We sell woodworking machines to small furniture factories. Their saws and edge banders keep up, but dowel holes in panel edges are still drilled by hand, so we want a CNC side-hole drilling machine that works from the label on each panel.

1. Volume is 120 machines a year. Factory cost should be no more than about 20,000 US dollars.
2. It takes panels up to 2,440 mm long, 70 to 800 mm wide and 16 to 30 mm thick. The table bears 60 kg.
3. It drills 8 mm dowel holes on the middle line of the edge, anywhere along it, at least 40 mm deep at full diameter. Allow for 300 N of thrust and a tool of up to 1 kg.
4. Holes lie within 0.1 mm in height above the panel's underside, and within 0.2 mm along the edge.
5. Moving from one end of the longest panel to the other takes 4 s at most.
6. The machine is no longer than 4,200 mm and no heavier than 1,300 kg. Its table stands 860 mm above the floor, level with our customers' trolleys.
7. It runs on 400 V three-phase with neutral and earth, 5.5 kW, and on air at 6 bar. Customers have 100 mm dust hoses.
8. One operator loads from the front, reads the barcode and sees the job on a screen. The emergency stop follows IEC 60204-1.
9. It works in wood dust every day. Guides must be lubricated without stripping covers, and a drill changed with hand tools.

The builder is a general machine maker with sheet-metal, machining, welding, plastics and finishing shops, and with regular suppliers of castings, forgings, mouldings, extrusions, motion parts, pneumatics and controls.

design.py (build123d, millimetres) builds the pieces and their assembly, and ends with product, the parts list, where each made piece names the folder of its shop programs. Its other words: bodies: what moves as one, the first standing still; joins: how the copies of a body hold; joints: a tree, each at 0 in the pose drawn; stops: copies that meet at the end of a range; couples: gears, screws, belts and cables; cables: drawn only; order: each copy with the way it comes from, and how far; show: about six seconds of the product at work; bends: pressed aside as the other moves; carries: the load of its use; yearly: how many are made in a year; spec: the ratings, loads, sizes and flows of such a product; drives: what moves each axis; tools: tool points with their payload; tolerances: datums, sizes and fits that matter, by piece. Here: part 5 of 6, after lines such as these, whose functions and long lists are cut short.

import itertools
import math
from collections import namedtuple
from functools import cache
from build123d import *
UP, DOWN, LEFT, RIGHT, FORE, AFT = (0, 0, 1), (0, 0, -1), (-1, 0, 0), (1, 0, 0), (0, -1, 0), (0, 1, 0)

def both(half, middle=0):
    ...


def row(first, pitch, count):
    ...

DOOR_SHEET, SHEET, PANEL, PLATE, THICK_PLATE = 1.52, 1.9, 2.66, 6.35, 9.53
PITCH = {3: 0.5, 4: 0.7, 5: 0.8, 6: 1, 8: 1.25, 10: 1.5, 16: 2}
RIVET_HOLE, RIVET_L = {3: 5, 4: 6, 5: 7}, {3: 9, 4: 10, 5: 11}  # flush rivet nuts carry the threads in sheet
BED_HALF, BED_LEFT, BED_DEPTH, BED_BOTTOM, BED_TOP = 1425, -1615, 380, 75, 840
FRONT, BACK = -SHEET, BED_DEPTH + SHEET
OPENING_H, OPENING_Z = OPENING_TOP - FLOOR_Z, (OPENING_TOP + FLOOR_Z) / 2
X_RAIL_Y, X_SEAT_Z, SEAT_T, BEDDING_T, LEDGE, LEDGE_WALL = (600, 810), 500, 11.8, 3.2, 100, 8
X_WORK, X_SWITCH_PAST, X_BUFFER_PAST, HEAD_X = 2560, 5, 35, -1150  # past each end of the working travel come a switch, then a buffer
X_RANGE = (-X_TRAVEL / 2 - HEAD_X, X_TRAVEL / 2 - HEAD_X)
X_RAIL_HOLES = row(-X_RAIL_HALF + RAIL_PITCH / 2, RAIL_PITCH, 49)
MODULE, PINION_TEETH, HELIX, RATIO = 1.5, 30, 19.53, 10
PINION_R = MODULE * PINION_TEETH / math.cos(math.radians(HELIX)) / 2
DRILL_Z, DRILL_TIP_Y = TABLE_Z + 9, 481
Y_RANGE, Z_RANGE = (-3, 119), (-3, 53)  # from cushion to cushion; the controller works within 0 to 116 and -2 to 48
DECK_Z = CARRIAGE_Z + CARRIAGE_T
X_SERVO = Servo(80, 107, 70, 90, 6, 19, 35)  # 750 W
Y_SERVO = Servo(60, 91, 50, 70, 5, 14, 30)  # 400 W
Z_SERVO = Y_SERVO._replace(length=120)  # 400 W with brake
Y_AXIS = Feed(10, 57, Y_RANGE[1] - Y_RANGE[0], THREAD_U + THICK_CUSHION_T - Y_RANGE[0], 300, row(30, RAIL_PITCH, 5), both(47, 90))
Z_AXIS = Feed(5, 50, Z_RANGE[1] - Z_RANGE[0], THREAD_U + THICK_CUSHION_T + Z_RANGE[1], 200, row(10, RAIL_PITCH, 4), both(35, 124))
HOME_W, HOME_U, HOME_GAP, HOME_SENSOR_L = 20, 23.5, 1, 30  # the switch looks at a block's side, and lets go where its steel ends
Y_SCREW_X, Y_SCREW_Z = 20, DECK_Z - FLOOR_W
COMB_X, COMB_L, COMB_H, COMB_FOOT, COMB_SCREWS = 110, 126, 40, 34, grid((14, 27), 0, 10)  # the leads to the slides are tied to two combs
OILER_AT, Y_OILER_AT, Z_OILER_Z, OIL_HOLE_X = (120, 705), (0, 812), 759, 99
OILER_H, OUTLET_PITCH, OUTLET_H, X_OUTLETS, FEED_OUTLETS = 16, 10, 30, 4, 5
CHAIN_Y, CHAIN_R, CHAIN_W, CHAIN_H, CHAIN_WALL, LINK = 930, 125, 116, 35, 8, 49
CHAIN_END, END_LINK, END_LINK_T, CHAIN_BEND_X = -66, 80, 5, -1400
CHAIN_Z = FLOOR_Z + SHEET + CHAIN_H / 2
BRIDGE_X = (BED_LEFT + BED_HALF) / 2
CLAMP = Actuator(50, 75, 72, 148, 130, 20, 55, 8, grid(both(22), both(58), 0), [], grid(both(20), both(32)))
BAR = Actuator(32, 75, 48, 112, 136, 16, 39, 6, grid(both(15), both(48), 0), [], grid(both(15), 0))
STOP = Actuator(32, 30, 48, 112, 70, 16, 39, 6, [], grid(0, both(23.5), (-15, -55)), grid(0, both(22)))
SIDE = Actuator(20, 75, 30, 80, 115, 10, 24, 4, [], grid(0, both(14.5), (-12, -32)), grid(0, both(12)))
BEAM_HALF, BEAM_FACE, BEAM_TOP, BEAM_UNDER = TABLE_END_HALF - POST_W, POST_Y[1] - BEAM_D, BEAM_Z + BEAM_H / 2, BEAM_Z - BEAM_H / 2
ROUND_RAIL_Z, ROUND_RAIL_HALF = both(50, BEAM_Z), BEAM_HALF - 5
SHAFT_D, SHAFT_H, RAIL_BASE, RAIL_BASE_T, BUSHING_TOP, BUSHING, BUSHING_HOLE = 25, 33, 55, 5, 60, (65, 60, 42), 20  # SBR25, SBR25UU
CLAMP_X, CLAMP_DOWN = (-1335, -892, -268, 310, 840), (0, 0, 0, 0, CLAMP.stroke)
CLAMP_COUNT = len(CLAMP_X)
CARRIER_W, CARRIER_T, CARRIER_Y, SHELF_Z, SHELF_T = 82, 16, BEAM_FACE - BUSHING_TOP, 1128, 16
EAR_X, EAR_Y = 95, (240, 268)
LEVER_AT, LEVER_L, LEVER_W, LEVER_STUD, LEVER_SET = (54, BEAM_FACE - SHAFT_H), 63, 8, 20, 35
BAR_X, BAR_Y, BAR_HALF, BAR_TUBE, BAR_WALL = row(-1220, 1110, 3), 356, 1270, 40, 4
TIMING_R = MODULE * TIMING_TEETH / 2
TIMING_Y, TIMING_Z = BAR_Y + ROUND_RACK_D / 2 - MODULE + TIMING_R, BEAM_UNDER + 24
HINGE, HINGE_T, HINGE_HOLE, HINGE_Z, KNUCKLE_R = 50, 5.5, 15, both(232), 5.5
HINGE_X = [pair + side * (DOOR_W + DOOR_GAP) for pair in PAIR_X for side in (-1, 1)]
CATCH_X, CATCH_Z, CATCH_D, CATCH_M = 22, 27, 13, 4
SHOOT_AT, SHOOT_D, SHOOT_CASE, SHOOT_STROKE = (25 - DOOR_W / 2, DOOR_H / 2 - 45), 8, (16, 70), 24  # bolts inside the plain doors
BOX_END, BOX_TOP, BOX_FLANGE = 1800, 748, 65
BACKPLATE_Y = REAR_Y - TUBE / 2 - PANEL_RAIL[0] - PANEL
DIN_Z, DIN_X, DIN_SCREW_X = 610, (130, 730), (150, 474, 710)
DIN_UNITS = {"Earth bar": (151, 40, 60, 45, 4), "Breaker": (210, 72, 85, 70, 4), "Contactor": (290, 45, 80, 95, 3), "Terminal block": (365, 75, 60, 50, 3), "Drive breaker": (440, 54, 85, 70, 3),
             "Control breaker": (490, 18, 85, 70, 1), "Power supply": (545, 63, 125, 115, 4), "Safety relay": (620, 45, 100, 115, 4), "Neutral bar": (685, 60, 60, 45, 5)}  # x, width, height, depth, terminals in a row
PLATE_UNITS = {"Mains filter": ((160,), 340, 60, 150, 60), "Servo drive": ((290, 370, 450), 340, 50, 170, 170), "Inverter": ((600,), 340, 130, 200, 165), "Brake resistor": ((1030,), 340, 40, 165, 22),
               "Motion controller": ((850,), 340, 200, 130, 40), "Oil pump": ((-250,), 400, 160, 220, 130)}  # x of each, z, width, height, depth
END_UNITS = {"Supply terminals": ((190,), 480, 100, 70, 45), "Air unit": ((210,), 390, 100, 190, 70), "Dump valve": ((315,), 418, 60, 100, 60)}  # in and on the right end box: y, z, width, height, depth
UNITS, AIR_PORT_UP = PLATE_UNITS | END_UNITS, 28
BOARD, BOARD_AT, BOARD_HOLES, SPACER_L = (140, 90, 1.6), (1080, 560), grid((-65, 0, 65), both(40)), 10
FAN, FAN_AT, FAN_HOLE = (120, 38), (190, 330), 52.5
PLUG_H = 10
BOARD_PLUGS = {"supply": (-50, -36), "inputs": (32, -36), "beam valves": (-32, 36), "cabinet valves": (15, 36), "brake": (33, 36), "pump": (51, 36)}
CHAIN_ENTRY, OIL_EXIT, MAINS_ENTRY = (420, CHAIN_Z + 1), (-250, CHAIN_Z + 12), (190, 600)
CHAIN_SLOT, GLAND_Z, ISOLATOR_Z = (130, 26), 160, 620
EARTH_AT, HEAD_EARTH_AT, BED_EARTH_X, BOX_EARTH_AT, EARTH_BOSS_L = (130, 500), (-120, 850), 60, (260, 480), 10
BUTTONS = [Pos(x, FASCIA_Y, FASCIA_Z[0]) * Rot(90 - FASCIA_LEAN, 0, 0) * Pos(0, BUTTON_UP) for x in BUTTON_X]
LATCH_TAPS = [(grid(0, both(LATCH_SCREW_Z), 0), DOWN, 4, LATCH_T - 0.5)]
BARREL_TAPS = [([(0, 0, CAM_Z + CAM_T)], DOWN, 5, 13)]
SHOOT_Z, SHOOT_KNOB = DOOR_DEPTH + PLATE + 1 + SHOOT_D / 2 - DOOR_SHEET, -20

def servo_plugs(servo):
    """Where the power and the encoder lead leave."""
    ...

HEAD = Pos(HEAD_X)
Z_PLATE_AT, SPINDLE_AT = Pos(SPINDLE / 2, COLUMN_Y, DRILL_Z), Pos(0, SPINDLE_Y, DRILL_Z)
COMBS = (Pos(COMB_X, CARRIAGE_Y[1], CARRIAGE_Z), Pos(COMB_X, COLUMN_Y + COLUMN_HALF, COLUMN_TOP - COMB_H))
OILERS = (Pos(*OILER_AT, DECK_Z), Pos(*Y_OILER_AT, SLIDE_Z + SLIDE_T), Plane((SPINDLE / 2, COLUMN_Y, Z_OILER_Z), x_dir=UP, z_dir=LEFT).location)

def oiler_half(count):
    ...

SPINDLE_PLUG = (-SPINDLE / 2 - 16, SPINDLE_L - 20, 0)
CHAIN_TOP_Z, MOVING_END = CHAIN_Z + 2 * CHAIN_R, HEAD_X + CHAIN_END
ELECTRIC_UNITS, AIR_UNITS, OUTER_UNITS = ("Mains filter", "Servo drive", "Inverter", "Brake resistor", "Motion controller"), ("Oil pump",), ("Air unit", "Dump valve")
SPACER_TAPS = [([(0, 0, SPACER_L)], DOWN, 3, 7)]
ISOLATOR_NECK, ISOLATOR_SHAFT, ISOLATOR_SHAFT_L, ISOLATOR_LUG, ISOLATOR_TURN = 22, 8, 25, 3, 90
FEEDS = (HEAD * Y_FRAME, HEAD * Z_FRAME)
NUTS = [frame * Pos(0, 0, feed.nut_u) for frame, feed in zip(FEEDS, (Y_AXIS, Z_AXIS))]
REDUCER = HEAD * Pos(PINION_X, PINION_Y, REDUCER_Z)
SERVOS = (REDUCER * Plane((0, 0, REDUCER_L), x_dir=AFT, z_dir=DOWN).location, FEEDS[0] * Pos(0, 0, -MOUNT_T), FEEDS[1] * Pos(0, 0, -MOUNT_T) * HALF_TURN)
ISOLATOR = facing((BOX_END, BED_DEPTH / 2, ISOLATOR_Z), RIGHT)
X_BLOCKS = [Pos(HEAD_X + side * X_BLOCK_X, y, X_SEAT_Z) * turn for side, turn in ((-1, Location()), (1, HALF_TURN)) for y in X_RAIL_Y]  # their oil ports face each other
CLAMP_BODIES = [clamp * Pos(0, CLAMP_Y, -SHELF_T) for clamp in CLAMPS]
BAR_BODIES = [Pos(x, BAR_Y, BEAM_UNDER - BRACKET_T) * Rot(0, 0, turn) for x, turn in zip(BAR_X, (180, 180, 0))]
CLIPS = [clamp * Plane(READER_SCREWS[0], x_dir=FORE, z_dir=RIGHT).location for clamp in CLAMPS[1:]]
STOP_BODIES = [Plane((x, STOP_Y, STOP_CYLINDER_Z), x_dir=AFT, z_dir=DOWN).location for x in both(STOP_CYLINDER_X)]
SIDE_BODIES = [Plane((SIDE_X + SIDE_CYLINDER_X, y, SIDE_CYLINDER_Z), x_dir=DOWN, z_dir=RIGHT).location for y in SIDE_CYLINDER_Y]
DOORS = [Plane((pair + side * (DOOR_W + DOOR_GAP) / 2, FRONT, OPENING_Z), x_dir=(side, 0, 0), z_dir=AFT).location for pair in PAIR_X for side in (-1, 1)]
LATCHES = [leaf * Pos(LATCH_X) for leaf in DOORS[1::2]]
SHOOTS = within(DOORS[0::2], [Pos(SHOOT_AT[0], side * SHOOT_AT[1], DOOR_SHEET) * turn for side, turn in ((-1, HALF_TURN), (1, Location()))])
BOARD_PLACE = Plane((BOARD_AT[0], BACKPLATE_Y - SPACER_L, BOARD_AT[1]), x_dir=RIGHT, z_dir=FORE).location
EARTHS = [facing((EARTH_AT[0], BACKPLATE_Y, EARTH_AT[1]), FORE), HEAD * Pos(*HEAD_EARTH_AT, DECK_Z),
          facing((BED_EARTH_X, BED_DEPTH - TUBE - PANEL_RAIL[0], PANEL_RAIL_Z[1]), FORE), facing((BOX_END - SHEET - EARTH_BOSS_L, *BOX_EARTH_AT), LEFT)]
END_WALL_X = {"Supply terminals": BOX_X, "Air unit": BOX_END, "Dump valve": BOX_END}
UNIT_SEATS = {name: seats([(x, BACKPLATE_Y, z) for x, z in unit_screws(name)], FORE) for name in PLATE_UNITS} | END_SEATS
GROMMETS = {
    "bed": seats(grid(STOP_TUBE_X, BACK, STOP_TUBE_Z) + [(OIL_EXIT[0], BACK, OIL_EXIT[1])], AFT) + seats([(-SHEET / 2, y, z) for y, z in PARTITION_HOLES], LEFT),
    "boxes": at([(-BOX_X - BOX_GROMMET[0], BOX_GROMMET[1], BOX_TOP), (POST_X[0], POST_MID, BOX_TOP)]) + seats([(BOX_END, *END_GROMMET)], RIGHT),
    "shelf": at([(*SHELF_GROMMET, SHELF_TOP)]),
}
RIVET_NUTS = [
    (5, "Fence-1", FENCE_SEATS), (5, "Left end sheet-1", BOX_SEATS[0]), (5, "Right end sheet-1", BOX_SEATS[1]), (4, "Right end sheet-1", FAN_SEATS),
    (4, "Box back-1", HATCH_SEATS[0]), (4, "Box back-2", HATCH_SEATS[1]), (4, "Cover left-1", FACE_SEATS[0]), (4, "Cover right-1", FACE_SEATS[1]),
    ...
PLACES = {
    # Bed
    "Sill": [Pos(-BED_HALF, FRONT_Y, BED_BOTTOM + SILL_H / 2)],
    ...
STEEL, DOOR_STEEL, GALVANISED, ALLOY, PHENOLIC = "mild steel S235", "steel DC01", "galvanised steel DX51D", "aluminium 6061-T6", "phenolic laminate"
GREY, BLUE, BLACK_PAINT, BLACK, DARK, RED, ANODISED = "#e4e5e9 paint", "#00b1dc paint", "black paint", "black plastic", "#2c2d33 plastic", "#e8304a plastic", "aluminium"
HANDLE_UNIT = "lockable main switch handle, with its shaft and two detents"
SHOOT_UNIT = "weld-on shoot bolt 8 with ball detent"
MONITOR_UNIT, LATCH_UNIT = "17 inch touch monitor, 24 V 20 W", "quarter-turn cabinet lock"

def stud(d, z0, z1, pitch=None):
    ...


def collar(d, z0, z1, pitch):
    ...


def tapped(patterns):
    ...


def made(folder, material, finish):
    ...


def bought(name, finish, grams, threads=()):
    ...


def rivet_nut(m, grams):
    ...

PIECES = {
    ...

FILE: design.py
    "Terminal block": bought("distribution terminal block, three poles, 32 A", "grey plastic", 150),
    "Drive breaker": bought("circuit breaker, three poles, 400 V 10 A", "white plastic", 350),
    "Control breaker": bought("circuit breaker, one pole, 230 V 6 A", "white plastic", 120),
    "Power supply": bought("rail power supply 24 V 240 W with current limit", "aluminium", 900),
    "Safety relay": bought("two-channel safety relay 24 V, with instant and delayed contacts", "yellow plastic", 350),
    "Neutral bar": bought("covered neutral bar, 32 A", "blue plastic", 70),
    "Earth bar": bought("earth bar, twelve ways", "green plastic", 70),
    "Mains filter": bought("mains filter, three phases and neutral, 400 V 20 A", "zinc steel", 1000),
    "Servo drive": bought("servo drive 230 V 750 W, 17 A peak, with brake resistor", "dark grey plastic", 1200),
    "Inverter": bought("spindle inverter 400 V 3.7 kW with brake chopper, heat sink and fan", "dark grey plastic", 2600),
    "Brake resistor": bought("aluminium-cased brake resistor 150 ohm 300 W", "aluminium", 300),
    "Motion controller": bought("three-axis motion controller 24 V, 24 inputs, 16 outputs", "black paint", 800),
    "Air unit": bought("air filter and regulator G1/4 with shut-off, gauge and pressure switch", "aluminium", 700),
    "Dump valve": bought("soft-start dump valve G1/4, 24 V 3 W, with silencer", "aluminium", 400),
    "Supply terminals": bought("covered terminal block, five poles, 400 V 32 A", "grey plastic", 220),
    "Oil pump": bought("automatic oil pump 24 V 20 W, 2 litres, with level switch", "#d9c27a plastic", 2800),
    "Unit screw": {"bought": "ISO7380 M5x10"},
    "Earth boss": bought("weld boss M5 x 10", "steel", 7, [collar(5, 0, EARTH_BOSS_L, PITCH[5])]),
    "Earth washer": bought("toothed lock washer DIN 6798 A5", "zinc steel", 0.3),
    "Earth lug": bought("ring terminal M5 for the earth wire", "brass", 1),
    "Earth screw": {"bought": "ISO7380 M5x10"},
    "Spacer": bought("hexagon spacer M3 x 10, male and female", "brass", 2, [stud(3, 0, -5), *tapped(SPACER_TAPS)]),
    "Output board": made("output_board", "FR4", "green plastic"),
    "Board screw": {"bought": "ISO4762 M3x6"},
    "Fan": bought("fan 120 mm, 24 V 6 W", BLACK, 280),
    "Fan screw": {"bought": "ISO4762 M4x45"},
    "Air filter": bought("snap-in louvred air filter 150 with G3 mat, IP54", "light grey plastic", 130),
    "Gland": bought("cable gland M25 with cord grip", "grey plastic", 20, [stud(25, 0, -10, 1.5)]),
    "Gland nut": bought("gland lock nut M25", "grey plastic", 5, [collar(25, 0, 6, 1.5)]),
    "Isolator": bought("main switch body, four poles, 400 V 32 A", "dark grey plastic", 240, [stud(ISOLATOR_NECK, 0, 12 - SHEET, 1)]),
    "Isolator plate": bought(HANDLE_UNIT, "yellow plastic", 30, [collar(ISOLATOR_NECK, 0, 12, 1)]),
    "Isolator knob": bought(HANDLE_UNIT, RED, 20),
    "Grommet": bought("rubber grommet 30 for 2 mm sheet", "black rubber", 3),
    "Post grommet": bought("rubber grommet 25 for a 6 mm wall", "black rubber", 3),
    "Slot grommet": bought("oval rubber grommet 130 x 26", "black rubber", 8),
    "End grommet": bought("rubber grommet 30 for 3 mm sheet", "black rubber", 3),
    "Plain door": made("plain_door", DOOR_STEEL, BLUE),
    "Latch door": made("latch_door", DOOR_STEEL, BLUE),
    "Hinge strip": made("hinge_strip", STEEL, BLUE),
    "Frame leaf": bought("butt hinge 50 x 50, zinc alloy", BLACK_PAINT, 45),
    "Door leaf": bought("butt hinge 50 x 50, zinc alloy", BLACK_PAINT, 40),
    "Frame leaf screw": {"bought": "ISO10642 M5x16", "finish": "zinc steel"},
    "Door leaf screw": {"bought": "ISO10642 M5x12", "finish": "zinc steel"},
    "Latch case": bought(LATCH_UNIT, "chrome", 140, tapped(LATCH_TAPS)),
    "Latch barrel": bought(LATCH_UNIT, "chrome", 50, tapped(BARREL_TAPS)),
    "Latch screw": {"bought": "ISO7380 M4x6"},
    "Latch cam": bought("latch cam, 62 long", "zinc steel", 30),
    "Cam screw": {"bought": "ISO7380 M5x10"},
    "Key": bought("cabinet key", "chrome", 9),
    "Bolt case": bought(SHOOT_UNIT, "steel", 120),
    "Shoot bolt": bought(SHOOT_UNIT, "zinc steel", 32),
    "Door magnet": bought("ferrite pot magnet 13, holding 10 N, with M4 stud", "zinc steel", 12, [stud(CATCH_M, 0, PLATE)]),
    "Rivet nut M3": rivet_nut(3, 0.9),
    "Rivet nut M4": rivet_nut(4, 1.2),
    "Rivet nut M5": rivet_nut(5, 1.6),
}


def every(*names):
    return [f"{name}-{k + 1}" for name in names for k in range(len(PLACES[name]))]


def share(k, count, *names):
    """Of each kind, the copies that belong to the k-th of several like units."""
    return [copy for name in names for copy in every(name)[k * len(PLACES[name]) // count:(k + 1) * len(PLACES[name]) // count]]


def nuts_in(*hosts):
    """The rivet nuts that are set in these copies."""
    return [copy for m in RIVET_HOLE for copy, host in zip(every(f"Rivet nut M{m}"), [host for size, host, places in RIVET_NUTS if size == m for _ in places]) if host in hosts]


def among(kind, parts, *names):
    """Of a kind whose places are listed part by part, the copies of these parts."""
    return [copy for copy, name in zip(every(kind), [name for name, places in parts.items() for _ in places]) if name in names]


def screws_of(*units):
    return among("Unit screw", UNIT_SEATS, *units)

def oiling(k):
    """The distributor of the carriage, the Y slide or the Z plate, and its screws."""
    return [every("Oil distributor", "Slide distributor")[k], *share(k, len(OILERS), "Oil distributor screw")]


def earth_stud(k):
    """On the backplate, the carriage, the bed and the right end box."""
    return share(k, len(EARTHS), "Earth washer", "Earth lug", "Earth screw")


# What moves

FEED_FIXED = ("Fixed support", "Free support", "Free outer ring", "Thick cushion", "Cushion", "Support screw", "Motor mount", "Mount dowel", "Mount screw", "Home plate", "Home plate screw", "Home switch", "Home switch nut",
              "Feed motor screw", "Lead comb", "Comb screw")
FEED_TURNING = ("Fixed bearing", "Locknut", "Free inner ring", "Circlip", "Coupling")
FEED_SLIDING = ("Feed block", "Nut housing", "Ball nut screw", "Feed block screw", "Housing screw", "Oil elbow")
X_UNIONS, NUT_UNIONS = every("Oil union")[:len(X_BLOCKS)], every("Oil union")[len(X_BLOCKS):]
COVER_SIDES, HOOD_SHEETS, DOOR_COUNT = every("Cover left", "Cover right"), every("Hood back", "Hood wall", "Hood lid"), len(DOORS)
CLAMP_NUMBERS, DOOR_LEAVES = range(1, CLAMP_COUNT + 1), ["Plain door-1", "Latch door-1", "Plain door-2", "Latch door-2"]
LATCH_TURN, DOOR_TURN = 90, 180
LEVER_TURN = math.floor(10 * (LEVER_SET + math.degrees(math.asin((LEVER_AT[0] - CARRIER_W / 2) / math.hypot(LEVER_L, LEVER_W / 2)) - math.atan(LEVER_W / 2 / LEVER_L)))) / 10  # until its handle meets the shelf

BODIES = {
    "frame": every("Sill"),
    "carriage": every("X block", "Carriage", "X block screw", "Reducer plate", "Reducer plate washer", "Reducer plate screw", "Reducer case", "Reducer screw", "X motor", "X motor screw", "Pinion guard", "Guard screw",
                      "Chain hanger", "Hanger screw", "Chain end", "Chain hanger screw", "Chain hanger nut", "Y rail", "Y rail screw", "Y motor", "Cover roof", "Cover left", "Cover right",
                      "Cover screw", "Cover face", "Curtain", "Face screw", "Hood back", "Hood wall", "Hood front", "Hood lid", "Hood brush", "Hood hatch", "Thumb screw", "Hood screw", "Dust spigot", "Spigot screw")
    + share(0, 2, *FEED_FIXED) + oiling(0) + X_UNIONS + earth_stud(1) + nuts_in(*COVER_SIDES, *HOOD_SHEETS),
    "pinion": every("Reducer output", "Pinion", "Pinion screw", "Pinion washer", "Pinion end screw"),
    "x rotor": every("Reducer input", "X rotor"),
    "y screw": every("Y ball screw", "Y rotor") + share(0, 2, *FEED_TURNING),
    "y slide": every("Y ball nut", "Y slide", "Column", "Column dowel", "Column screw", "Z rail", "Z rail screw", "Z motor") + share(0, 2, *FEED_SLIDING) + share(1, 2, *FEED_FIXED) + oiling(1) + NUT_UNIONS[:1],
    "z screw": every("Z ball screw", "Z rotor") + share(1, 2, *FEED_TURNING),
    "z slide": every("Z ball nut", "Z plate", "Spindle motor", "Spindle screw", "Spindle dowel") + share(1, 2, *FEED_SLIDING) + oiling(2) + NUT_UNIONS[1:],
    "spindle": every("Spindle shaft", "Collet", "Collet nut", "Drill"),
    "edge stops": every("Stop rods", "Stop bar", "Stop bar screw", "Stop plate", "Stop plate screw"),
    "pressure bar": every("Bar rods", "Pressure bar", "Bar screw", "Bar plug", "Bar pad", "Round rack"),
    "timing shaft": every("Timing shaft", "Timing pinion", "Timing pin"),
    "fence": every("Side rods", "Fence arm", "Fence arm screw", "Fence", "Fence screw", "Fence plug") + nuts_in("Fence-1"),
    "key": every("Key"),
    "main switch": every("Isolator knob"),
}
DRILL_TIP = (HEAD_X, DRILL_TIP_Y, DRILL_Z)
JOINTS, STOPS, DRIVES = [], [], []


def origin(place):
    return list(place.position)


def joint(name, kind, on, at, axis, limits=None, moves=None, ends=(), **more):
    """A joint, with the pairs of copies that meet at the two ends of its range."""
    JOINTS.append({"name": name, "type": kind, "on": on, "moves": moves or name, "at": list(at), "axis": list(axis), **({"range": list(limits)} if limits else {}), **more})
    STOPS.extend({"joint": name, "at": end, "between": list(pair)} for end, pair in zip(limits or (), ends))


def drive(name, fixed, moving, rated, peak, speed, **more):
    DRIVES.append({"joint": name, "by": [fixed, moving], "rated": rated, "peak": peak, "speed": speed, **more})


AIR_BAR = 6


def air_axis(name, on, at, axis, limits, kind, count, pair, pulls=False, **more):
    """A slide that air cylinders work from end to end."""
    joint(name, "slide", on, at, axis, limits, ends=(pair, pair), **more)
    force = round(count * AIR_BAR / 10 * math.pi / 4 * (kind.bore ** 2 - pulls * kind.rod ** 2))
    drive(name, *pair, round(0.85 * force), force, 150)


joint("x", "slide", "frame", (HEAD_X, X_RAIL_Y[0], X_SEAT_Z), RIGHT, X_RANGE, "carriage", [("Carriage-1", buffer) for buffer in every("X buffer")])
joint("pinion", "hinge", "carriage", origin(REDUCER), UP)
joint("x rotor", "hinge", "carriage", origin(REDUCER), UP)
joint("y", "slide", "carriage", origin(NUTS[0]), FORE, Y_RANGE, "y slide", [("Y ball nut-1", "Thick cushion-1"), ("Y ball nut-1", "Cushion-1")])
joint("y screw", "hinge", "carriage", origin(FEEDS[0]), FORE)
joint("z", "slide", "y slide", origin(NUTS[1]), UP, Z_RANGE, "z slide", [("Z ball nut-1", "Cushion-2"), ("Z ball nut-1", "Thick cushion-2")])
joint("z screw", "hinge", "y slide", origin(FEEDS[1]), UP)
joint("spindle", "hinge", "z slide", origin(HEAD * SPINDLE_AT), FORE)
drive("x", "X motor-1", "X rotor-1", 900, 2700, 750)
drive("y", "Y motor-1", "Y rotor-1", 700, 2100, 167)
drive("z", "Z motor-1", "Z rotor-1", 1400, 4200, 167, brake=True)
drive("spindle", "Spindle motor-1", "Spindle shaft-1", 1.85, 2.7, 108000)
air_axis("edge stops", "frame", origin(STOP_BODIES[0]), UP, (0, STOP.stroke), STOP, 2, ("Stop cylinder-1", "Stop rods-1"))
air_axis("pressure bar", "frame", origin(BAR_BODIES[1]), DOWN, (0, BAR.stroke), BAR, 3, ("Bar cylinder-2", "Bar rods-2"))
joint("timing shaft", "hinge", "frame", (BAR_X[1], TIMING_Y, TIMING_Z), RIGHT)
air_axis("fence", "frame", origin(SIDE_BODIES[0]), RIGHT, (0, SIDE.stroke), SIDE, 2, ("Side cylinder-1", "Side rods-1"), pulls=True)

# A carrier's range ends at its neighbours as they are set; with these pushed aside it goes as far as its spiral tubes let it
LEFT_OF = [BRIDGE_X - BEAM_HALF, *[x + EAR_X for x in CLAMP_X]]
RIGHT_OF = [*[x - CARRIER_W / 2 for x in CLAMP_X[1:]], BRIDGE_X + BEAM_HALF]
NEIGHBOURS = ["Left post-1", *every("Carrier shelf"), "Right post-1"]
for k, (n, x, down) in enumerate(zip(CLAMP_NUMBERS, CLAMP_X, CLAMP_DOWN)):
    lever, shelf, barrel = f"Lock lever-{n}", f"Carrier shelf-{n}", f"Clamp cylinder-{n}"
    BODIES[f"carrier {n}"] = share(k, CLAMP_COUNT, "Bushing", "Carrier plate", "Carrier rib", "Carrier shelf", "Bushing screw", "Rib screw", "Shelf screw", "Rail clamp", "Rail clamp screw",
                                   "Clamp cylinder", "Clamp elbow", "Reed switch", "Clamp cylinder screw")
    BODIES[f"lock {n}"] = [lever]
    BODIES[f"clamp {n}"] = share(k, CLAMP_COUNT, "Clamp rods", "Clamp shoe", "Shoe screw", "Clamp pad")
    joint(f"carrier {n}", "slide", "frame", (x, BEAM_FACE - SHAFT_H, ROUND_RAIL_Z[0]), RIGHT, (LEFT_OF[k] + CARRIER_W / 2 - x, RIGHT_OF[k] - EAR_X - x),
          ends=[(shelf, NEIGHBOURS[k]), (shelf, NEIGHBOURS[k + 2])], after={f"lock {n}": LEVER_TURN}, holds_by=[lever, "Round rail-1"])
    joint(f"lock {n}", "screw", f"carrier {n}", origin(PLACES["Lock lever"][k]), DOWN, (0, LEVER_TURN), ends=[(lever, "Round rail-1"), (lever, shelf)], pitch=PITCH[8])
    air_axis(f"clamp {n}", f"carrier {n}", origin(CLAMP_BODIES[k]), DOWN, (-down, CLAMP.stroke - down), CLAMP, 1, (barrel, f"Clamp rods-{n}"))
BODIES["carrier 1"] += every("Barcode reader", "Reader screw")
for k, n in enumerate(CLAMP_NUMBERS[1:]):
    BODIES[f"carrier {n}"] += share(k, len(CLIPS), "Lead clip", "Clip screw")

# The lock's cam holds the latch door behind the plain one, and two shoot bolts, reached only from inside, hold that to the frame
# A door stands wherever the hand leaves it, and two magnets keep it shut
for k, (leaf, x) in enumerate(zip(DOOR_LEAVES, HINGE_X)):
    pair, latched = k // 2, k % 2
    bolts = [] if latched else [k + 1, k + 2]
    BODIES[f"door {k + 1}"] = [leaf, *share(k, DOOR_COUNT, "Hinge strip", "Door leaf", "Door leaf screw"), *(share(pair, 2, "Latch case", "Latch screw") if latched else share(pair, 2, "Bolt case"))]
    joint(f"door {k + 1}", "hinge", "frame", (x, FRONT - KNUCKLE_R, OPENING_Z), UP if latched else DOWN, (0, DOOR_TURN),
          ends=[(leaf, share(pair, 2, "Door stop")[0]), (f"Door leaf-{2 * k + 1}", f"Frame leaf-{2 * k + 1}")], after={f"latch {pair + 1}": LATCH_TURN}, holds_by="hand")
    for n, way in zip(bolts, (DOWN, UP)):
        unit = [f"Bolt case-{n}", f"Shoot bolt-{n}"]
        BODIES[f"bolt {n}"] = unit[1:]
        joint(f"bolt {n}", "slide", f"door {k + 1}", origin(SHOOTS[n - 1] * Pos(0, 0, SHOOT_Z)), way, (0, SHOOT_STROKE), ends=[unit] * 2, holds_by=unit)
    if latched:
        BODIES[f"latch {pair + 1}"] = share(pair, 2, "Latch barrel", "Latch cam", "Cam screw")
        joint(f"latch {pair + 1}", "hinge", f"door {k + 1}", origin(LATCHES[pair]), AFT, (0, LATCH_TURN), ends=[share(pair, 2, "Latch barrel", "Latch case")] * 2, holds_by="hand")
joint("key", "slide", "latch 2", origin(LATCHES[1]), FORE, (0, 20), loose=True)
joint("main switch", "hinge", "frame", origin(ISOLATOR), RIGHT, (0, ISOLATOR_TURN), ends=[every("Isolator knob", "Isolator plate")] * 2, holds_by=every("Isolator knob", "Isolator plate"))

COUPLES = [
    {"follows": "pinion", "drive": "x", "ratio": -math.degrees(1 / PINION_R), "between": ["Pinion-1", "Rack-1"], "unit": True},
    {"follows": "x rotor", "drive": "pinion", "ratio": RATIO, "between": ["Reducer input-1", "Reducer output-1"], "unit": True},
    {"follows": "y screw", "drive": "y", "ratio": -360 / Y_AXIS.lead, "between": ["Y ball screw-1", "Y ball nut-1"], "unit": True},
    {"follows": "z screw", "drive": "z", "ratio": -360 / Z_AXIS.lead, "between": ["Z ball screw-1", "Z ball nut-1"], "unit": True},
    {"follows": "timing shaft", "drive": "pressure bar", "ratio": math.degrees(1 / TIMING_R), "between": ["Timing pinion-2", "Round rack-2"], "unit": True},
]


# What holds. Screws and nuts of the head, the stops, the clamps and the fence go in with medium thread locker

def listed(copies):
    return every(copies) if isinstance(copies, str) else copies


def paired(kind, firsts, seconds):
    return [[a, b, kind] for a, b in zip(listed(firsts), listed(seconds), strict=True)]


def meshed(kind, firsts, seconds):
    """Each of the first copies is joined to each of the second."""
    return [[a, b, kind] for a in listed(firsts) for b in listed(seconds)]


UPRIGHTS = ["Rear upright-1", "Stop upright-1", "Rear upright-2", "Stop upright-2", "Rear upright-3"]
JAMBS, TOP_TUBES = every("Front upright", "Mullion"), every("Front top tube", "Rear top tube")
POSTS, BOX_SHELLS, PEDESTAL_WALLS = every("Left post", "Right post"), every("Left box shell", "Right box shell"), every("Pedestal front", "Pedestal back")
JOINS = [
    *meshed("weld", every("Base tube") + JAMBS, "Sill"),
    *paired("weld", "Foot plate", [f"Base tube-{n}" for n in (1, 1, 3, 3, 5, 5)] + 2 * every("Pedestal tube")),
    *paired("weld", UPRIGHTS, "Base tube"),
    *meshed("weld", UPRIGHTS, every("Rear top tube", "Panel rail", "Rear skin")),
    *meshed("weld", JAMBS, every("Front top tube", "Front skin")),
    *meshed("weld", every("Top cross tube", "Overhang cap"), TOP_TUBES),
    *paired("weld", "Ledge arm", UPRIGHTS),
    *paired("weld", "Ledge leg", "Ledge arm"),
    *paired("weld", "Ledge leg", "Base tube"),
    *meshed("weld", ["Ledge tube-1"], "Ledge arm"),
    *meshed("weld", ["Ledge tube-2"], "Ledge leg"),
    *meshed("weld", "Ledge tube", "Ledge end"),
    *paired("weld", "Switch tab", "Ledge end"),
    *paired("glue", "Seat bedding", "Ledge tube"),
    *meshed("weld", "Floor sheet", "Base tube"),
    *meshed("weld", "Partition", [JAMBS[2], UPRIGHTS[2], "Floor sheet-1"]),
    *meshed("weld", "Roof sheet", TOP_TUBES),
    *meshed("weld", "Front skin", "Sill"),
    *meshed("weld", "Left end sheet", [JAMBS[0], UPRIGHTS[0]]),
    *meshed("weld", "Right end sheet", [JAMBS[1], UPRIGHTS[-1]]),
    *paired("weld", "Door stop", 2 * every("Sill", "Front top tube")),
    *meshed("weld", "Chain tray", every("Base tube")[:3]),
    *paired("weld", POSTS, "Post foot"),
    *meshed("weld", POSTS, "Beam"),
    ["Left fascia-1", "Right fascia-1", "weld"],
    *paired("weld", "Fascia cheek", every("Left fascia", "Right fascia")),
    *meshed("weld", "Side tube", every("Side flange", "Side cross tube", "Positioner tube", "Side nose")),
    *meshed("weld", PEDESTAL_WALLS, "Pedestal tube"),
    *paired("weld", PEDESTAL_WALLS, "Side tube"),
    [*PEDESTAL_WALLS, "weld"],
    *paired("weld", every("Box front", "Box back"), 2 * BOX_SHELLS),
    *paired("weld", "Box panel", "Box front"),
    *meshed("weld", "Strut", every("Strut foot", "Shelf plate")),
    ["Shelf plate-1", "Monitor shelf-1", "weld"],
    ["Earth boss-1", BOX_SHELLS[1], "weld"],
    *meshed("weld", "Cover roof", COVER_SIDES),
    *meshed("weld", "Hood wall", every("Hood back", "Hood front", "Hood lid")),
    *paired("weld", "Hinge strip", DOOR_LEAVES),
    *paired("weld", "Bolt case", sorted(2 * every("Plain door"))),
    *paired("press", "Tube plug", "Base tube"),
    *meshed("press", "Bar plug", "Pressure bar"),
    *meshed("press", "Fence plug", "Fence"),
    ["Air plug-1", every("Valve")[-1], "press"],  # the fitting's toothed collet grips it
    *paired("press", "Air branch", [valve for valve in every("Valve")[-2:] for _ in range(2)]),  # likewise
    *paired("press", "Rail cap", len(X_RAIL_HOLES) * every("X rail")),
    *paired("press", "Rack bush", "Bar bracket"),
    *[[nut, host, "crimp"] for host in dict.fromkeys(host for _, host, _ in RIVET_NUTS) for nut in nuts_in(host)],
    *paired("press", "Mount dowel", 2 * ["Carriage-1"] + 2 * ["Column-1"]),  # m6 pins driven into H7 holes with retaining compound
    *meshed("press", "Column dowel", "Column"),  # likewise, and shut in by blind holes
    *meshed("press", "Spindle dowel", "Spindle motor"),
    *meshed("press", "Side stop dowel", "Side stop"),
    *meshed("press", "Timing pin", "Timing shaft"),
    *paired("press", "Free inner ring", every("Y ball screw", "Z ball screw")),  # a light fit between shoulder and circlip
    *paired("clamp", 2 * every("Coupling"), every("Y ball screw", "Z ball screw", "Y rotor", "Z rotor")),
    ["Reducer input-1", "X rotor-1", "clamp"],
    ["Collet-1", "Drill-1", "clamp"],
    *paired("clamp", every("Reed switch", "Stop switch"), every("Clamp cylinder", "Stop cylinder")),
    *paired("glue", every("Thick cushion", "Cushion"), every("Fixed support", "Free support")),
    *paired("glue", "Clamp pad", "Clamp shoe"),
    *paired("glue", every("Bar pad", "Curtain", "Hood brush"), every("Pressure bar", "Cover face", "Hood front")),
    *paired("snap", "Air filter", every("Rear skin", "Box hatch")),
    *paired("snap", "Circlip", every("Y ball screw", "Z ball screw")),
    *meshed("snap", every(*DIN_UNITS), "DIN rail"),
    ["Monitor base-1", "Monitor shelf-1", "rests"],
    ["Computer-1", "Left box shell-1", "rests"],
]


# Order of assembly

def put(copies, way=UP, travel=60, **more):
    return [{"put": listed(copies), "from": list(way), "travel": travel, **more}]


def put_by(copies, *moves):
    """It comes in by several straight moves, given from its place outward."""
    return [{"put": listed(copies), "path": [list(move) for move in moves]}]


def each(copies, way=UP, travel=60):
    return [step for copy in listed(copies) for step in put([copy], way, travel)]


def axial(*kinds, travel=60, sense=1):
    """Screws, nuts and the like go in along their own axes, those of one direction in one step."""
    steps = []
    for copies in kinds:
        ways = {}
        for copy in listed(copies):
            name, n = copy.rsplit("-", 1)
            ways.setdefault(tuple(round(sense * c, 4) + 0.0 for c in Plane(PLACES[name][int(n) - 1]).z_dir), []).append(copy)
        steps += [step for way, alike in ways.items() for step in put(alike, way, travel)]
    return steps


def group(name, first, *steps):
    """What is built aside, beginning with the first copies."""
    return [{"group": name, "steps": [{"put": listed(first)}, *itertools.chain(*steps)]}]


def feed_order(k, axis, toward, back):
    """Rails, ball screw, supports and motor of the Y or the Z axis."""
    part = lambda *names: share(k, 2, *names)
    fore, outward = [-c for c in back], [round(-c) for c in Plane(FEEDS[k]).x_dir]
    return [
        *put(f"{axis} rail", toward), *axial(f"{axis} rail screw"),
        *group(f"{axis} screw", every(f"{axis} ball screw", f"{axis} ball nut"),
               put(part("Nut housing"), fore, 250), axial(part("Ball nut screw"), NUT_UNIONS[k:k + 1], travel=30),
               put(part("Thick cushion"), back, 90), put(part("Fixed support", "Fixed bearing"), back, 90), put(part("Locknut"), back, 40), put(part("Coupling"), back, 30),
               put(part("Cushion"), fore, 40), put(part("Free outer ring", "Free inner ring"), fore, 30), put(part("Circlip"), fore, 10), put(part("Free support"), fore, 40)),
        *put([f"@{axis} screw"], toward, 80), *axial(part("Support screw")),
        *put(part("Feed block"), back, 220),
        *group(f"{axis} mount", part("Motor mount"), put(part("Home plate"), outward), axial(part("Home plate screw")), axial(part("Home switch"), sense=-1), axial(part("Home switch nut"))),
        *put(part("Mount dowel"), back), *put([f"@{axis} mount"], back), *axial(part("Mount screw")),
        *put(every(f"{axis} motor", f"{axis} rotor"), back), *axial(part("Feed motor screw"), travel=140),
        *put(part("Lead comb"), AFT), *axial(part("Comb screw"), travel=140),
    ]


def clamp_order(k):
    part = lambda *names: share(k, CLAMP_COUNT, *names)
    return [
        *group(f"clamp {k + 1}", part("Carrier shelf"),
               put(part("Carrier plate")), put(part("Carrier rib")), axial(part("Rib screw"), part("Shelf screw")),
               put(part("Rail clamp"), RIGHT), axial(part("Rail clamp screw")), put(part("Lock lever"), DOWN),
               put(part("Clamp cylinder", "Clamp rods"), DOWN), axial(part("Clamp cylinder screw"), part("Clamp elbow"), travel=35),
               put(part("Reed switch"), RIGHT), put(part("Clamp shoe"), DOWN), axial(part("Shoe screw")), put(part("Clamp pad"), DOWN)),
        *put([f"@clamp {k + 1}"], FORE, 320), *axial(part("Bushing screw")),
    ]


def box_order(k, way):
    part = lambda *names: share(k, 2, *names)
    return [
        *group(f"box {k + 1}", BOX_SHELLS[k:k + 1], put("Earth boss", LEFT) if k else [], put(part("Box panel"), FORE), put(part("Box front"), FORE), put(part("Box back"), AFT),
               axial(nuts_in(*part("Box back"), BOX_SHELLS[k])), axial(*zip(earth_stud(3)), travel=400) if k else []),
        *put([f"@box {k + 1}"], way, 220), *put_by(part("Box screw")[::2], [80 * c for c in way], (0, 0, 80), (0, 320, 0)),
        *put_by(part("Box screw")[1::2], [80 * c for c in way], (0, 0, -80), (0, 320, 0)),
    ]


def door_order(k):
    part = lambda *names: share(k, DOOR_COUNT, *names)
    lock = lambda *names: share(k // 2, 2, *names)
    latch = [put(lock("Latch case", "Latch barrel"), FORE), axial(lock("Latch screw")), put(lock("Latch cam"), AFT), axial(lock("Cam screw"))] if k % 2 else []
    bolts = [] if k % 2 else [put(unit, AFT) for unit in zip(lock("Bolt case"), lock("Shoot bolt"))]
    return [
        *group(f"door {k + 1}", DOOR_LEAVES[k:k + 1], put(part("Hinge strip"), AFT), *bolts, *[put(pair, FORE) for pair in zip(part("Door leaf"), part("Frame leaf"))], axial(part("Door leaf screw")), *latch),
        *put([f"@door {k + 1}"], FORE), *axial(part("Frame leaf screw")),
    ]


ORDER = list(itertools.chain(
    # The bed is welded and painted
    [{"put": every("Sill")}], put("Base tube"), put(every("Foot plate")[:6], DOWN), put(UPRIGHTS + JAMBS), put("Floor sheet", UP, 700), put("Panel rail", UP, 600),
    put("Partition", LEFT, 100), put("Roof sheet"), put(TOP_TUBES), put("Top cross tube", UP, 100), put("Overhang cap", LEFT), put("Door stop", FORE), put("Front skin", FORE), put("Rear skin", AFT),
    put("Left end sheet", LEFT, 220), put("Right end sheet", RIGHT), put("Ledge arm", AFT), put("Ledge leg"), put("Ledge tube"),
    put(["Ledge end-1"], LEFT), put(["Ledge end-2"], RIGHT), put("Switch tab"), put("Chain tray"), put("Tube plug", AFT),
    put(every("Foot nut")[:6], DOWN), put(every("Levelling foot")[:6], DOWN, 100), axial(among("Grommet", GROMMETS, "bed"), "End grommet", travel=20),
    put(["Slot grommet-1"], AFT, 20), put(["Slot grommet-2"]), put(["Air filter-1"], AFT, 30),
    axial(nuts_in(*every("Left end sheet", "Right end sheet")), *zip(earth_stud(2)), travel=20),
    # The table's lengths are skimmed on the bed, and the seats are levelled to that face on their resin; the lengths come off until the stops are in
    # The drill head is built up on the X rails
    [{"put": every("Seat bedding"), "in_place": "poured"}], put(every("Front seat", "Rear seat")), axial("Seat screw"), put("Datum strip"), axial("Strip screw"),
    put("X rail"), axial("X rail screw", "Rail cap"), put("Rack"), axial("Rack screw"), put("X block", LEFT, 500), axial(X_UNIONS, travel=20),
    axial("X buffer", travel=20), axial("X switch", travel=70), put(every("X switch nut")[::2]),
    put_by(["X switch nut-2"], (0, 0, -40), (100, 0, 0), (0, 0, 150)), put_by(["X switch nut-4"], (0, 0, -40), (-100, 0, 0), (0, 0, 150)),
    put("Carriage"), axial("X block screw"), axial(oiling(0)[:1], oiling(0)[1:], *zip(earth_stud(1))),
    put_by("Pinion guard", (320, 0, 0), (0, 0, 120)), axial("Guard screw"),
    feed_order(0, "Y", UP, AFT),
    group("column", "Column", put("Column dowel", DOWN), put("Y slide", DOWN), axial("Column screw")),
    put(["@column"]), axial(share(0, 2, "Feed block screw", "Housing screw"), travel=40),
    feed_order(1, "Z", LEFT, UP), axial(share(0, 2, "Oil elbow"), travel=15),
    group("spindle", every("Spindle motor", "Spindle shaft"), axial("Spindle dowel"), put("Z plate", RIGHT), axial("Spindle screw"), put("Collet", FORE), put("Collet nut", FORE)),
    put(["@spindle"], LEFT), axial(share(1, 2, "Feed block screw", "Housing screw", "Oil elbow"), travel=30),
    axial(oiling(1)[:1], oiling(1)[1:], oiling(2)[:1], oiling(2)[1:], travel=35),
    group("x drive", every("Reducer case", "Reducer output", "Reducer input"), put("Reducer plate", DOWN, 80), axial("Reducer screw"), put("Pinion", DOWN), axial("Pinion washer", "Pinion end screw", "Pinion screw"),
          put(every("X motor", "X rotor")), axial("X motor screw", travel=120)),
    put_by(["@x drive"], (0, 3.5, 0), (0, 0, 70), (-150, 0, 0)), axial("Reducer plate washer", "Reducer plate screw"),
    put(every("Cable chain", "Chain end")), put("Chain tray nut", RIGHT, 80), axial("Chain tray screw"), put("Chain hanger", UP, 30), axial("Hanger screw", "Chain hanger screw", "Chain hanger nut", travel=20),
    group("cover", "Cover roof", put("Cover left", LEFT), put("Cover right", RIGHT), axial(nuts_in(*COVER_SIDES))), put(["@cover"], UP, 480), axial("Cover screw"),
    group("hood", "Hood back", each("Hood wall", FORE), put("Hood front", FORE), put("Hood lid"), axial(nuts_in(*HOOD_SHEETS)), put("Cover face", AFT), axial("Hood screw"),
          put("Curtain", AFT)),
    put_by(["@hood"], (0, -15, 0), (0, 0, 470)), axial("Face screw"), put("Drill", FORE, 170), put(["Hood hatch-1"], RIGHT), put(["Hood hatch-2"], LEFT), axial("Thumb screw"),
    # Edge stops, table and bridge
    *[put(share(k, 2, "Stop cylinder", "Stop rods"), AFT) for k in range(2)], axial("Stop cylinder screw", "Stop elbow"), put("Stop switch", AFT),
    put("Stop guide", AFT), axial("Stop guide washer", "Stop guide screw", travel=70),
    group("stop bar", "Stop bar", put("Stop plate", AFT), axial("Stop plate screw")), put(["@stop bar"], UP, 240), axial("Stop bar screw"),
    put_by("Hood brush", (0, -2, 0), (0, 0, 170)), put("Dust spigot"), axial("Spigot screw"),
    each(every("Left table", "Middle table", "Right table")), axial("Table screw"), put("Side stop"), axial("Side stop dowel", "Side stop screw"),
    group("bridge", "Beam", put("Left post", LEFT), put("Right post", RIGHT), put("Post foot", DOWN), axial("Post grommet"),
          *[group(f"rail {k + 1}", every("Round rail")[k:k + 1], put(every("Bushing")[k::2], RIGHT, 2700)) + put([f"@rail {k + 1}"], FORE, 200) for k in range(2)],
          put("Round rail screw", FORE, 30, aside={f"Bushing-{n}": [90, 0, 0] for n in (6, 7, 10)}), put(every("Valve")[:8], AFT), axial(every("Valve screw")[:16])),
    put(["@bridge"]), axial("Post bolt"), put("Post cover", FORE), axial("Post cover screw"),
    *[group(f"bar cylinder {k + 1}", share(k, 3, "Bar cylinder", "Bar rods"), put(share(k, 3, "Bar bracket")), axial(share(k, 3, "Bar cylinder screw", "Bar elbow", "Rack bush")))
      + put([f"@bar cylinder {k + 1}"], DOWN, 20) for k in range(3)],
    axial("Bracket screw", travel=30), put("Pressure bar", FORE, 400), put("Round rack", UP, 180), axial("Bar screw", travel=55), axial("Bar plug"), put("Bar pad", DOWN, 20),
    group("timing shaft", "Timing shaft", put(["Timing pinion-2"], LEFT, 1200), put(["Shaft block-2"], LEFT, 1200), put(["Timing pinion-1"], LEFT, 100), put(["Timing pinion-3"], RIGHT, 100),
          axial("Timing pin"), put(["Shaft block-1"], LEFT), put(["Shaft block-3"], RIGHT)),
    put(["@timing shaft"], AFT, 80), axial("Shaft block screw"),
    *[clamp_order(k) for k in range(CLAMP_COUNT)], put("Barcode reader", FORE), axial("Reader screw", "Lead clip", "Clip screw"),
    group("fascia", "Left fascia", put("Right fascia", RIGHT), put(["Fascia cheek-1"], LEFT), put(["Fascia cheek-2"], RIGHT),
          *[put(pair, Plane(BUTTONS[0]).z_dir) for pair in zip(every("Green button", "Red button", "Emergency stop"), every("Green cap", "Red cap", "Mushroom"))], axial("Button nut", sense=-1)),
    put(["@fascia"], UP, 160), axial("Fascia screw"),
    # Electrics and air are wired on their backplates
    group("electrics", "Electric backplate", axial(nuts_in("Electric backplate-1")), put("DIN rail", FORE), axial("DIN rail screw"), put(every(*DIN_UNITS), FORE), put(every(*ELECTRIC_UNITS), FORE), axial(screws_of(*ELECTRIC_UNITS)),
          axial(*zip(earth_stud(0)), "Spacer", "Output board", "Board screw")),
    put_by("Fan", (-90, 0, 0), (0, -300, 0)), put_by("Fan screw", (-90, 0, 0), (0, -300, 0)), put(["@electrics"], FORE, 320),
    group("air", "Air backplate", axial(nuts_in("Air backplate-1")), put(every(*AIR_UNITS), FORE), axial(screws_of(*AIR_UNITS)), put(every("Valve")[8:], FORE),
          axial(every("Valve screw")[16:], "Air plug"), put("Air branch", DOWN)),
    put(["@air"], FORE, 320), axial("Backplate screw"), axial("Door magnet", sense=-1),
    # End boxes, monitor, doors and side table
    put("Supply terminals", RIGHT), axial(screws_of("Supply terminals")), box_order(0, LEFT), box_order(1, RIGHT), axial(among("Grommet", GROMMETS, "boxes"), travel=10), put_by("Computer", (0, 0, 50), (0, 360, 0)),
    axial("Gland", "Gland nut"), put("Isolator", LEFT), put(every("Isolator plate", "Isolator knob"), RIGHT), put(every(*OUTER_UNITS), RIGHT), axial(screws_of(*OUTER_UNITS)),
    put("Box hatch", AFT), axial("Hatch screw", every("Air filter")[1:]),
    put("Shelf bracket", FORE), axial("Shelf bracket screw"), group("shelf", "Monitor shelf", put("Shelf plate", DOWN), put("Strut", DOWN), put("Strut foot", DOWN), put(among("Grommet", GROMMETS, "shelf"))),
    put(["@shelf"]), axial("Strut screw"), put(every("Monitor base", "Monitor", "Screen")),
    *[door_order(k) for k in (1, 0, 3, 2)], put("Key", FORE),
    group("side table", "Side flange", put("Side tube", FORE), put(every("Side cross tube", "Positioner tube"), UP, 80), put("Side nose", FORE), each(PEDESTAL_WALLS, DOWN),
          put("Pedestal tube", DOWN, 130), put(every("Foot plate")[6:], DOWN, 90), put(every("Foot nut")[6:], DOWN), put(every("Levelling foot")[6:], DOWN, 100),
          *[put(share(k, 2, "Side cylinder", "Side rods"), DOWN) for k in range(2)], axial("Side cylinder screw", "Side elbow")),
    put(["@side table"], FORE), axial("Side washer", "Side bolt"), put("Side top"), axial("Side top screw"),
    put("Fence"), axial("Fence plug", nuts_in("Fence-1")), put_by("Fence arm", (-10, 0, 0), (0, 0, 140)), axial("Fence arm screw", "Fence screw"),
))

# Cables and tubes

def cable(d, finish, *way):
    """A run through corners, rounded to its bending radius; a name among them is the body that carries those after it. Between two bodies it hangs free."""
    body, marks = "frame", []
    for item in way:
        if isinstance(item, str):
            body = item
        elif not marks or (Vector(item) - marks[-1][1]).length > 0.01:
            marks.append((body, Vector(item)))
    legs = [b[1] - a[1] for a, b in zip(marks, marks[1:])]
    through = [(*marks[0], legs[0])]
    for last, (body, corner), following, before, after in zip(marks, marks[1:], marks[2:], legs, legs[1:]):
        reach = min(3.4 * d * math.tan(math.radians(before.get_angle(after)) / 2), 0.48 * before.length, 0.48 * after.length)
        if following[0] != body:
            through.append((body, corner, before))
        elif last[0] != body or reach <= 0.5:
            through.append((body, corner, after))
        else:
            through += [(body, corner - before.normalized() * reach, before), (body, corner + after.normalized() * reach, after)]
    through.append((*marks[-1], legs[-1]))
    return {"d": d, "finish": finish, "through": [[body, list(point), list(way.normalized())] for body, point, way in through]}


def over(point, z):
    return (point[0], point[1], z)


def jumper(d, finish, start, end, z):
    """From one unit's terminal to another's, by way of a level."""
    return cable(d, finish, start, over(start, z), over(end, z), end)


def terminal(name, side, dx=0, depth=30, k=0):
    """A point on the top (1) or the underside (-1) of a unit on the backplates, or in or on the right end box."""
    if name in DIN_UNITS:
        return (DIN_UNITS[name][0] + dx, BACKPLATE_Y - depth, DIN_Z + side * DIN_UNITS[name][2] / 2)
    xs, z, _, h, _ = UNITS[name]
    if name in END_UNITS:
        return (END_WALL_X[name] + depth, xs[k] + dx, z + side * h / 2)
    return (xs[k] + dx, BACKPLATE_Y - depth, z + side * h / 2)


def spot(frame, *point):
    return tuple((frame * Pos(*point)).position)


def board_lead(plug, stand=50):
    return [spot(BOARD_PLACE, *BOARD_PLUGS[plug], z) for z in (BOARD[2] + PLUG_H, stand)]


MAINS, POWER, SIGNAL, LOW, EARTH, NEUTRAL = "black rubber", "orange rubber", "grey plastic", "#1d3f9c plastic", "#9acd32 plastic", "#7ab8f0 plastic"
TUBE_BLACK, TUBE_BLUE, TUBE_RED, OIL = BLACK, "#2f7fd6 plastic", "#ff4a55 plastic", "#e6d9a8 plastic"
FLOOR_LANE, MIDDLE_LANE, TOP_LANE = CHAIN_Z, 490, 710
CONTROLLER, RELAY, SUPPLY = "Motion controller", "Safety relay", "Supply terminals"
DELAYED = -15  # from the safety relay's middle to the row of its delayed contacts
ISOLATOR_X, BOX_Y = BOX_END - 32, BED_DEPTH / 2


def from_right_box(dy, dz):
    """Through the end sheet's grommet into the cabinet."""
    return [(x, MAINS_ENTRY[0] + dy, MAINS_ENTRY[1] + dz) for x in (1540, 1290)]


def to_stud(k, z):
    """Down into the ring terminal of an earth stud."""
    lug = spot(EARTHS[k], 0, 0, 2.5)
    return [over(lug, z), over(lug, lug[2] + 6)]


def from_top(start, z):
    return [start, over(start, z)]


CABLES = [
    cable(13, MAINS, (BOX_END + 85, 950, 7), (BOX_END + 85, 650, 7), (BOX_END + 85, 400, GLAND_Z), (BOX_END + 85, BOX_Y, GLAND_Z), *from_top(terminal(SUPPLY, -1), GLAND_Z)[::-1]),
    cable(10, MAINS, *from_top(terminal(SUPPLY, 1, -24), 550), (ISOLATOR_X, BOX_Y - 24, 550), (ISOLATOR_X, BOX_Y - 24, ISOLATOR_Z - 32)),
    cable(10, MAINS, (ISOLATOR_X, BOX_Y, ISOLATOR_Z + 32), (ISOLATOR_X, BOX_Y, 715), (1650, BOX_Y, 715), *from_right_box(0, 5), (1180, BOX_Y, 740), *from_top(terminal("Breaker", 1), 740)[::-1]),
    jumper(10, MAINS, terminal("Breaker", -1, 0, 20), terminal("Mains filter", 1, -15, 20), MIDDLE_LANE),
    jumper(10, MAINS, terminal("Mains filter", 1, 15, 48), terminal("Contactor", -1, 0, 48), MIDDLE_LANE - 15),
    jumper(10, MAINS, terminal("Contactor", 1), terminal("Terminal block", 1, -5), TOP_LANE - 15),
    jumper(8, MAINS, terminal("Terminal block", 1, 20, 20), terminal("Drive breaker", 1, 0, 20), TOP_LANE - 20),
    *[jumper(7, MAINS, terminal("Drive breaker", -1, dx, 40), terminal("Servo drive", 1, -12, 110, k), MIDDLE_LANE + 20 - 10 * k) for k, dx in enumerate((-18, 0, 18))],
    jumper(10, MAINS, terminal("Terminal block", -1, 30, 20), terminal("Inverter", 1, -50, 20), MIDDLE_LANE + 20),
    jumper(6, MAINS, terminal("Contactor", -1, 14, 9), terminal("Control breaker", -1, 0, 9), MIDDLE_LANE + 45),
    jumper(6, MAINS, terminal("Control breaker", 1), terminal("Power supply", 1, -22), TOP_LANE),
    jumper(6, MAINS, terminal("Inverter", -1, 50, 10), terminal("Brake resistor", -1, 0, 10), 205),
    # Neutral and earth
    jumper(4, NEUTRAL, terminal("Mains filter", 1, 26, 34), terminal("Neutral bar", -1, 24, 26), MIDDLE_LANE - 32),
    *[jumper(4, NEUTRAL, terminal("Neutral bar", -1, -24 + 12 * k, 14), terminal("Servo drive", 1, 6, 14, k), MIDDLE_LANE - 10 - 6 * k) for k in range(3)],
    jumper(4, NEUTRAL, terminal("Neutral bar", 1, 0, 14), terminal("Power supply", 1, -10, 14), TOP_LANE - 15),
    cable(4, EARTH, *from_top(terminal(SUPPLY, 1, 40), 545), *to_stud(3, 545)),
    cable(4, EARTH, *from_top(terminal(SUPPLY, 1, 32, 20), 560), (1580, BOX_Y + 32, 560), (1580, MAINS_ENTRY[0] + 8, MAINS_ENTRY[1] - 4), *from_right_box(8, -4), (1180, BOX_Y + 12, 750), *from_top(terminal("Earth bar", 1, 10, 20), 750)[::-1]),
    cable(4, EARTH, *from_top(terminal("Earth bar", -1, -15, 10), 540), *to_stud(0, 540)),
    cable(4, EARTH, *from_top(terminal("Earth bar", 1, -15, 12), 725), *to_stud(2, 725)),
    jumper(4, EARTH, terminal("Earth bar", 1, -2, 10), terminal("Power supply", 1, -22, 10), TOP_LANE + 20),
    jumper(4, EARTH, terminal("Earth bar", -1, -15, 26), terminal("Mains filter", 1, -24, 40), MIDDLE_LANE + 10),
    *[jumper(4, EARTH, terminal("Earth bar", -1, -5 + 6 * k, 26), terminal(name, 1, dx, 66, copy), MIDDLE_LANE + 34 + 6 * k)
      for k, (name, dx, copy) in enumerate([*[("Servo drive", -12, copy) for copy in range(3)], ("Inverter", -50, 0)])],
    # 24 V and signals in the cabinet
    jumper(5, LOW, terminal("Power supply", 1, 12, 30), terminal(RELAY, 1, -15, 30), TOP_LANE),
    jumper(5, LOW, terminal("Power supply", 1, 12, 45), terminal(CONTROLLER, 1, 85, 30), TOP_LANE + 8),
    jumper(5, LOW, terminal(RELAY, 1, DELAYED, 80), terminal("Contactor", 1, 0, 70), TOP_LANE + 10),
    cable(5, LOW, *from_top(terminal(RELAY, 1, DELAYED, 60), TOP_LANE - 10), over(board_lead("supply")[1], TOP_LANE - 10), *board_lead("supply")[::-1]),
    cable(4, LOW, *from_top(terminal("Power supply", -1, 12, 90), MIDDLE_LANE - 20), (BED_HALF - 20, 150, MIDDLE_LANE - 20), (BED_HALF - 20, 150, FAN_AT[1] + FAN[0] / 2)),
    *[jumper(6, SIGNAL, terminal("Servo drive", 1, 0, 140 - 10 * k, k), terminal(CONTROLLER, 1, -85 + 12 * k, 25), MIDDLE_LANE - 30 + 8 * k) for k in range(3)],
    jumper(6, SIGNAL, terminal("Inverter", 1, 40, 60), terminal(CONTROLLER, 1, -45, 25), MIDDLE_LANE + 10),
    jumper(4, SIGNAL, terminal(RELAY, -1, 15, 60), terminal(CONTROLLER, 1, -30, 25), MIDDLE_LANE + 25),
    cable(8, SIGNAL, *from_top(terminal(CONTROLLER, 1, 60, 25), 450), over(board_lead("inputs", 75)[1], 450), *board_lead("inputs", 75)[::-1]),

    cable(5, LOW, *board_lead("brake", 90), (board_lead("brake")[1][0], BACKPLATE_Y - 160, 520), *from_top(terminal("Servo drive", 1, 6, 160, 2), 520)[::-1]),
    # Quick stop, from the safety relay to the inverter and on from drive to drive
    jumper(4, LOW, terminal(RELAY, -1, 0, 95), terminal("Inverter", 1, 20, 150), MIDDLE_LANE + 10),
    jumper(4, LOW, terminal("Inverter", 1, -20, 150), terminal("Servo drive", 1, 6, 150, 2), MIDDLE_LANE - 30),
    *[jumper(4, LOW, terminal("Servo drive", 1, -12, 150, k + 1), terminal("Servo drive", 1, 6, 150, k), MIDDLE_LANE - 45) for k in range(2)],
]


def floor_run(x, y):
    """Along the cabinet's floor, and up into the controller."""
    return [(PLATE_UNITS[CONTROLLER][0][0] + x, y, FLOOR_LANE + 15), over(terminal(CONTROLLER, -1, x, 20), 220), terminal(CONTROLLER, -1, x, 20)]


# Lines to the head lie side by side in the chain, tied to the comb of each end link
LEFT_RISER_X, LEAD_BOW, SLIDE_LEAD_BACK, lane = -35, 25, sum(Y_RANGE) / 2, CHAIN_Y - 47
COMB_Z = [(place * Pos(0, 0, COMB_H)).position.Z for place in COMBS]


def on_head(*way, y=None):
    return [item if isinstance(item, str) else (HEAD_X + item[0], y if item[1] is None else item[1], item[2]) for item in way]


def to_head(d, finish, source, riser, *way):
    """On the head, a point with no y stays in the line's lane."""
    global lane
    y, x = lane + d / 2, CHAIN_ENTRY[0] + 1.15 * (lane - CHAIN_Y)
    lane += d + 2.5
    entry = [(x, 250, CHAIN_Z), (x, y, CHAIN_Z)] if source[-1][1] < BACK else [(source[-1][0], y, CHAIN_Z)]
    bend = [(CHAIN_BEND_X - CHAIN_R / math.cos(math.pi / 8) * math.sin(a), y, CHAIN_Z + CHAIN_R - CHAIN_R / math.cos(math.pi / 8) * math.cos(a)) for a in row(math.pi / 8, math.pi / 4, 4)]
    return cable(d, finish, *source, *entry, *bend, (CHAIN_BEND_X + CHAIN_R, y, CHAIN_TOP_Z), "carriage", *on_head((CHAIN_END - END_LINK, None, CHAIN_TOP_Z), (riser, None, CHAIN_TOP_Z), *way, y=y))


def between_combs(d, y):
    """A slack bow from the carriage to the column. It leans as far forward at full stroke as it does back at home."""
    x, high = COMB_X - d / 2, y + SLIDE_LEAD_BACK
    return [(x, y, COMB_Z[0] - COMB_H), (x, y, COMB_Z[0] + 20), (x - LEAD_BOW, y, COMB_Z[0] + 55), "y slide", (x - LEAD_BOW, high, COMB_Z[1] - 85), (x, high, COMB_Z[1] - 50), (x, high, COMB_Z[1])]


def to_slide(d, finish, source, level, *way):
    """From the upper comb a line rises to a level; a point with no y stays in the plane where it is tied."""
    y = lane + d / 2 - 8
    onward = [item if isinstance(item, str) else (item[0], y + SLIDE_LEAD_BACK if item[1] is None else item[1], item[2]) for item in ((COMB_X - d / 2, None, level), *way)]
    return to_head(d, finish, source, COMB_X - d / 2, (COMB_X - d / 2, None, 460), *between_combs(d, y), *onward)


def from_unit(name, dx, depth, k=0):
    return from_top(terminal(name, -1, dx, depth, k), FLOOR_LANE)


def head_spot(frame, *point):
    return spot(HEAD.inverse() * frame, *point)


def plug_run(plug):
    """Across, and forward into a plug that faces the back."""
    return [(plug[0], None, plug[2]), plug]


def oiler_ends(k, count):
    return [spot(OILERS[k], 0, y, OILER_H / 2) for y in both(oiler_half(count))]


X_PLUGS, Y_PLUGS, Z_PLUGS = ([head_spot(place, *p) for p in servo_plugs(servo)] for place, servo in zip(SERVOS, (X_SERVO, Y_SERVO, Z_SERVO)))
Y_HOME, Z_HOME = (head_spot(place, 0, 0, -HOME_SENSOR_L) for place in PLACES["Home switch"])
SPINDLE_LEAD, Z_MIDDLE = spot(SPINDLE_AT, *SPINDLE_PLUG), sum(Z_RANGE) / 2  # a bow to the Z slide starts level with the middle of its stroke
X_OILER, Y_OILER, Z_OILER = oiler_ends(0, X_OUTLETS), oiler_ends(1, FEED_OUTLETS), oiler_ends(2, FEED_OUTLETS)
OIL_RISER_X, OIL_TIE_Y = COMB_X + COMB_FOOT + 3, lane - 6
CABLES += [
    to_head(4, OIL, [*from_top(terminal("Oil pump", -1, 0, 60), OIL_EXIT[1]), (OIL_EXIT[0], 560, OIL_EXIT[1]), (110, 560, OIL_EXIT[1])], OIL_RISER_X,
            (OIL_RISER_X, None, X_OILER[0][2]), (OIL_RISER_X, 645, X_OILER[0][2]), (OILER_AT[0] - 6, 645, X_OILER[0][2]), X_OILER[0]),
    to_slide(4, MAINS, from_unit(CONTROLLER, -80, 30), 860, (Z_HOME[0], None, 860), (Z_HOME[0], 920, Z_HOME[2]), Z_HOME),
    to_slide(8, POWER, from_unit("Servo drive", -12, 140, 2), Z_PLUGS[0][2], Z_PLUGS[0]),
    to_slide(6, SIGNAL, from_unit("Servo drive", 0, 100, 2), Z_PLUGS[1][2], Z_PLUGS[1]),
    to_slide(11, POWER, from_unit("Inverter", -30, 130), DRILL_Z + Z_MIDDLE, "z slide", (SPINDLE_LEAD[0] + 45, None, DRILL_Z), *plug_run(SPINDLE_LEAD)),
    to_head(8, POWER, from_unit("Servo drive", -12, 140, 1), 125, (125, None, Y_SCREW_Z + 15), (95, None, Y_SCREW_Z + 15), (90, *Y_PLUGS[0][1:]), Y_PLUGS[0]),
    to_head(6, SIGNAL, from_unit("Servo drive", 0, 100, 1), 90, (90, None, 500), (90, *Y_PLUGS[1][1:]), Y_PLUGS[1]),
    to_head(8, POWER, from_unit("Servo drive", -12, 140, 0), LEFT_RISER_X, (LEFT_RISER_X, None, X_PLUGS[0][2]), *plug_run(X_PLUGS[0])),
    to_head(6, SIGNAL, from_unit("Servo drive", 0, 100, 0), LEFT_RISER_X, (LEFT_RISER_X, None, X_PLUGS[1][2]), *plug_run(X_PLUGS[1])),
    to_head(4, MAINS, from_unit(CONTROLLER, -90, 30), LEFT_RISER_X, (LEFT_RISER_X, None, Y_HOME[2]), *plug_run((Y_HOME[0] - 25, *Y_HOME[1:])), Y_HOME),
    to_head(4, EARTH, [*from_top(terminal("Earth bar", -1, 15, 12), 555), (225, 225, 555), (225, 225, FLOOR_LANE + 20)], LEFT_RISER_X,
            (LEFT_RISER_X, None, DECK_Z + 2.5), *plug_run((HEAD_EARTH_AT[0], HEAD_EARTH_AT[1] + 6, DECK_Z + 2.5))),
]

# The oil goes on from the carriage's distributor to that on the Z plate, and from there to that on the Y slide
OIL_HIGH_Y, OIL_SPAN_Z = OIL_TIE_Y + SLIDE_LEAD_BACK, Z_OILER_Z + Z_MIDDLE
CABLES += [
    cable(4, OIL, "carriage", *on_head(X_OILER[1], (OILER_AT[0], 800, X_OILER[1][2]), (COMB_X - 2, 830, X_OILER[1][2]), (COMB_X - 2, OIL_TIE_Y, X_OILER[1][2]), *between_combs(4, OIL_TIE_Y)[1:],
                                      (COMB_X - 2, OIL_HIGH_Y, 875), (Z_OILER[1][0], OIL_HIGH_Y, 875), (Z_OILER[1][0], OIL_HIGH_Y, OIL_SPAN_Z), "z slide", (Z_OILER[1][0], 835, Z_OILER_Z), Z_OILER[1])),
    cable(4, OIL, "z slide", *on_head(Z_OILER[0], (Z_OILER[0][0], 715, Z_OILER_Z), "y slide", (-40, 715, OIL_SPAN_Z), (-40, 715, Y_OILER[0][2]), (Y_OILER[0][0], 735, Y_OILER[0][2]), Y_OILER[0])),
]
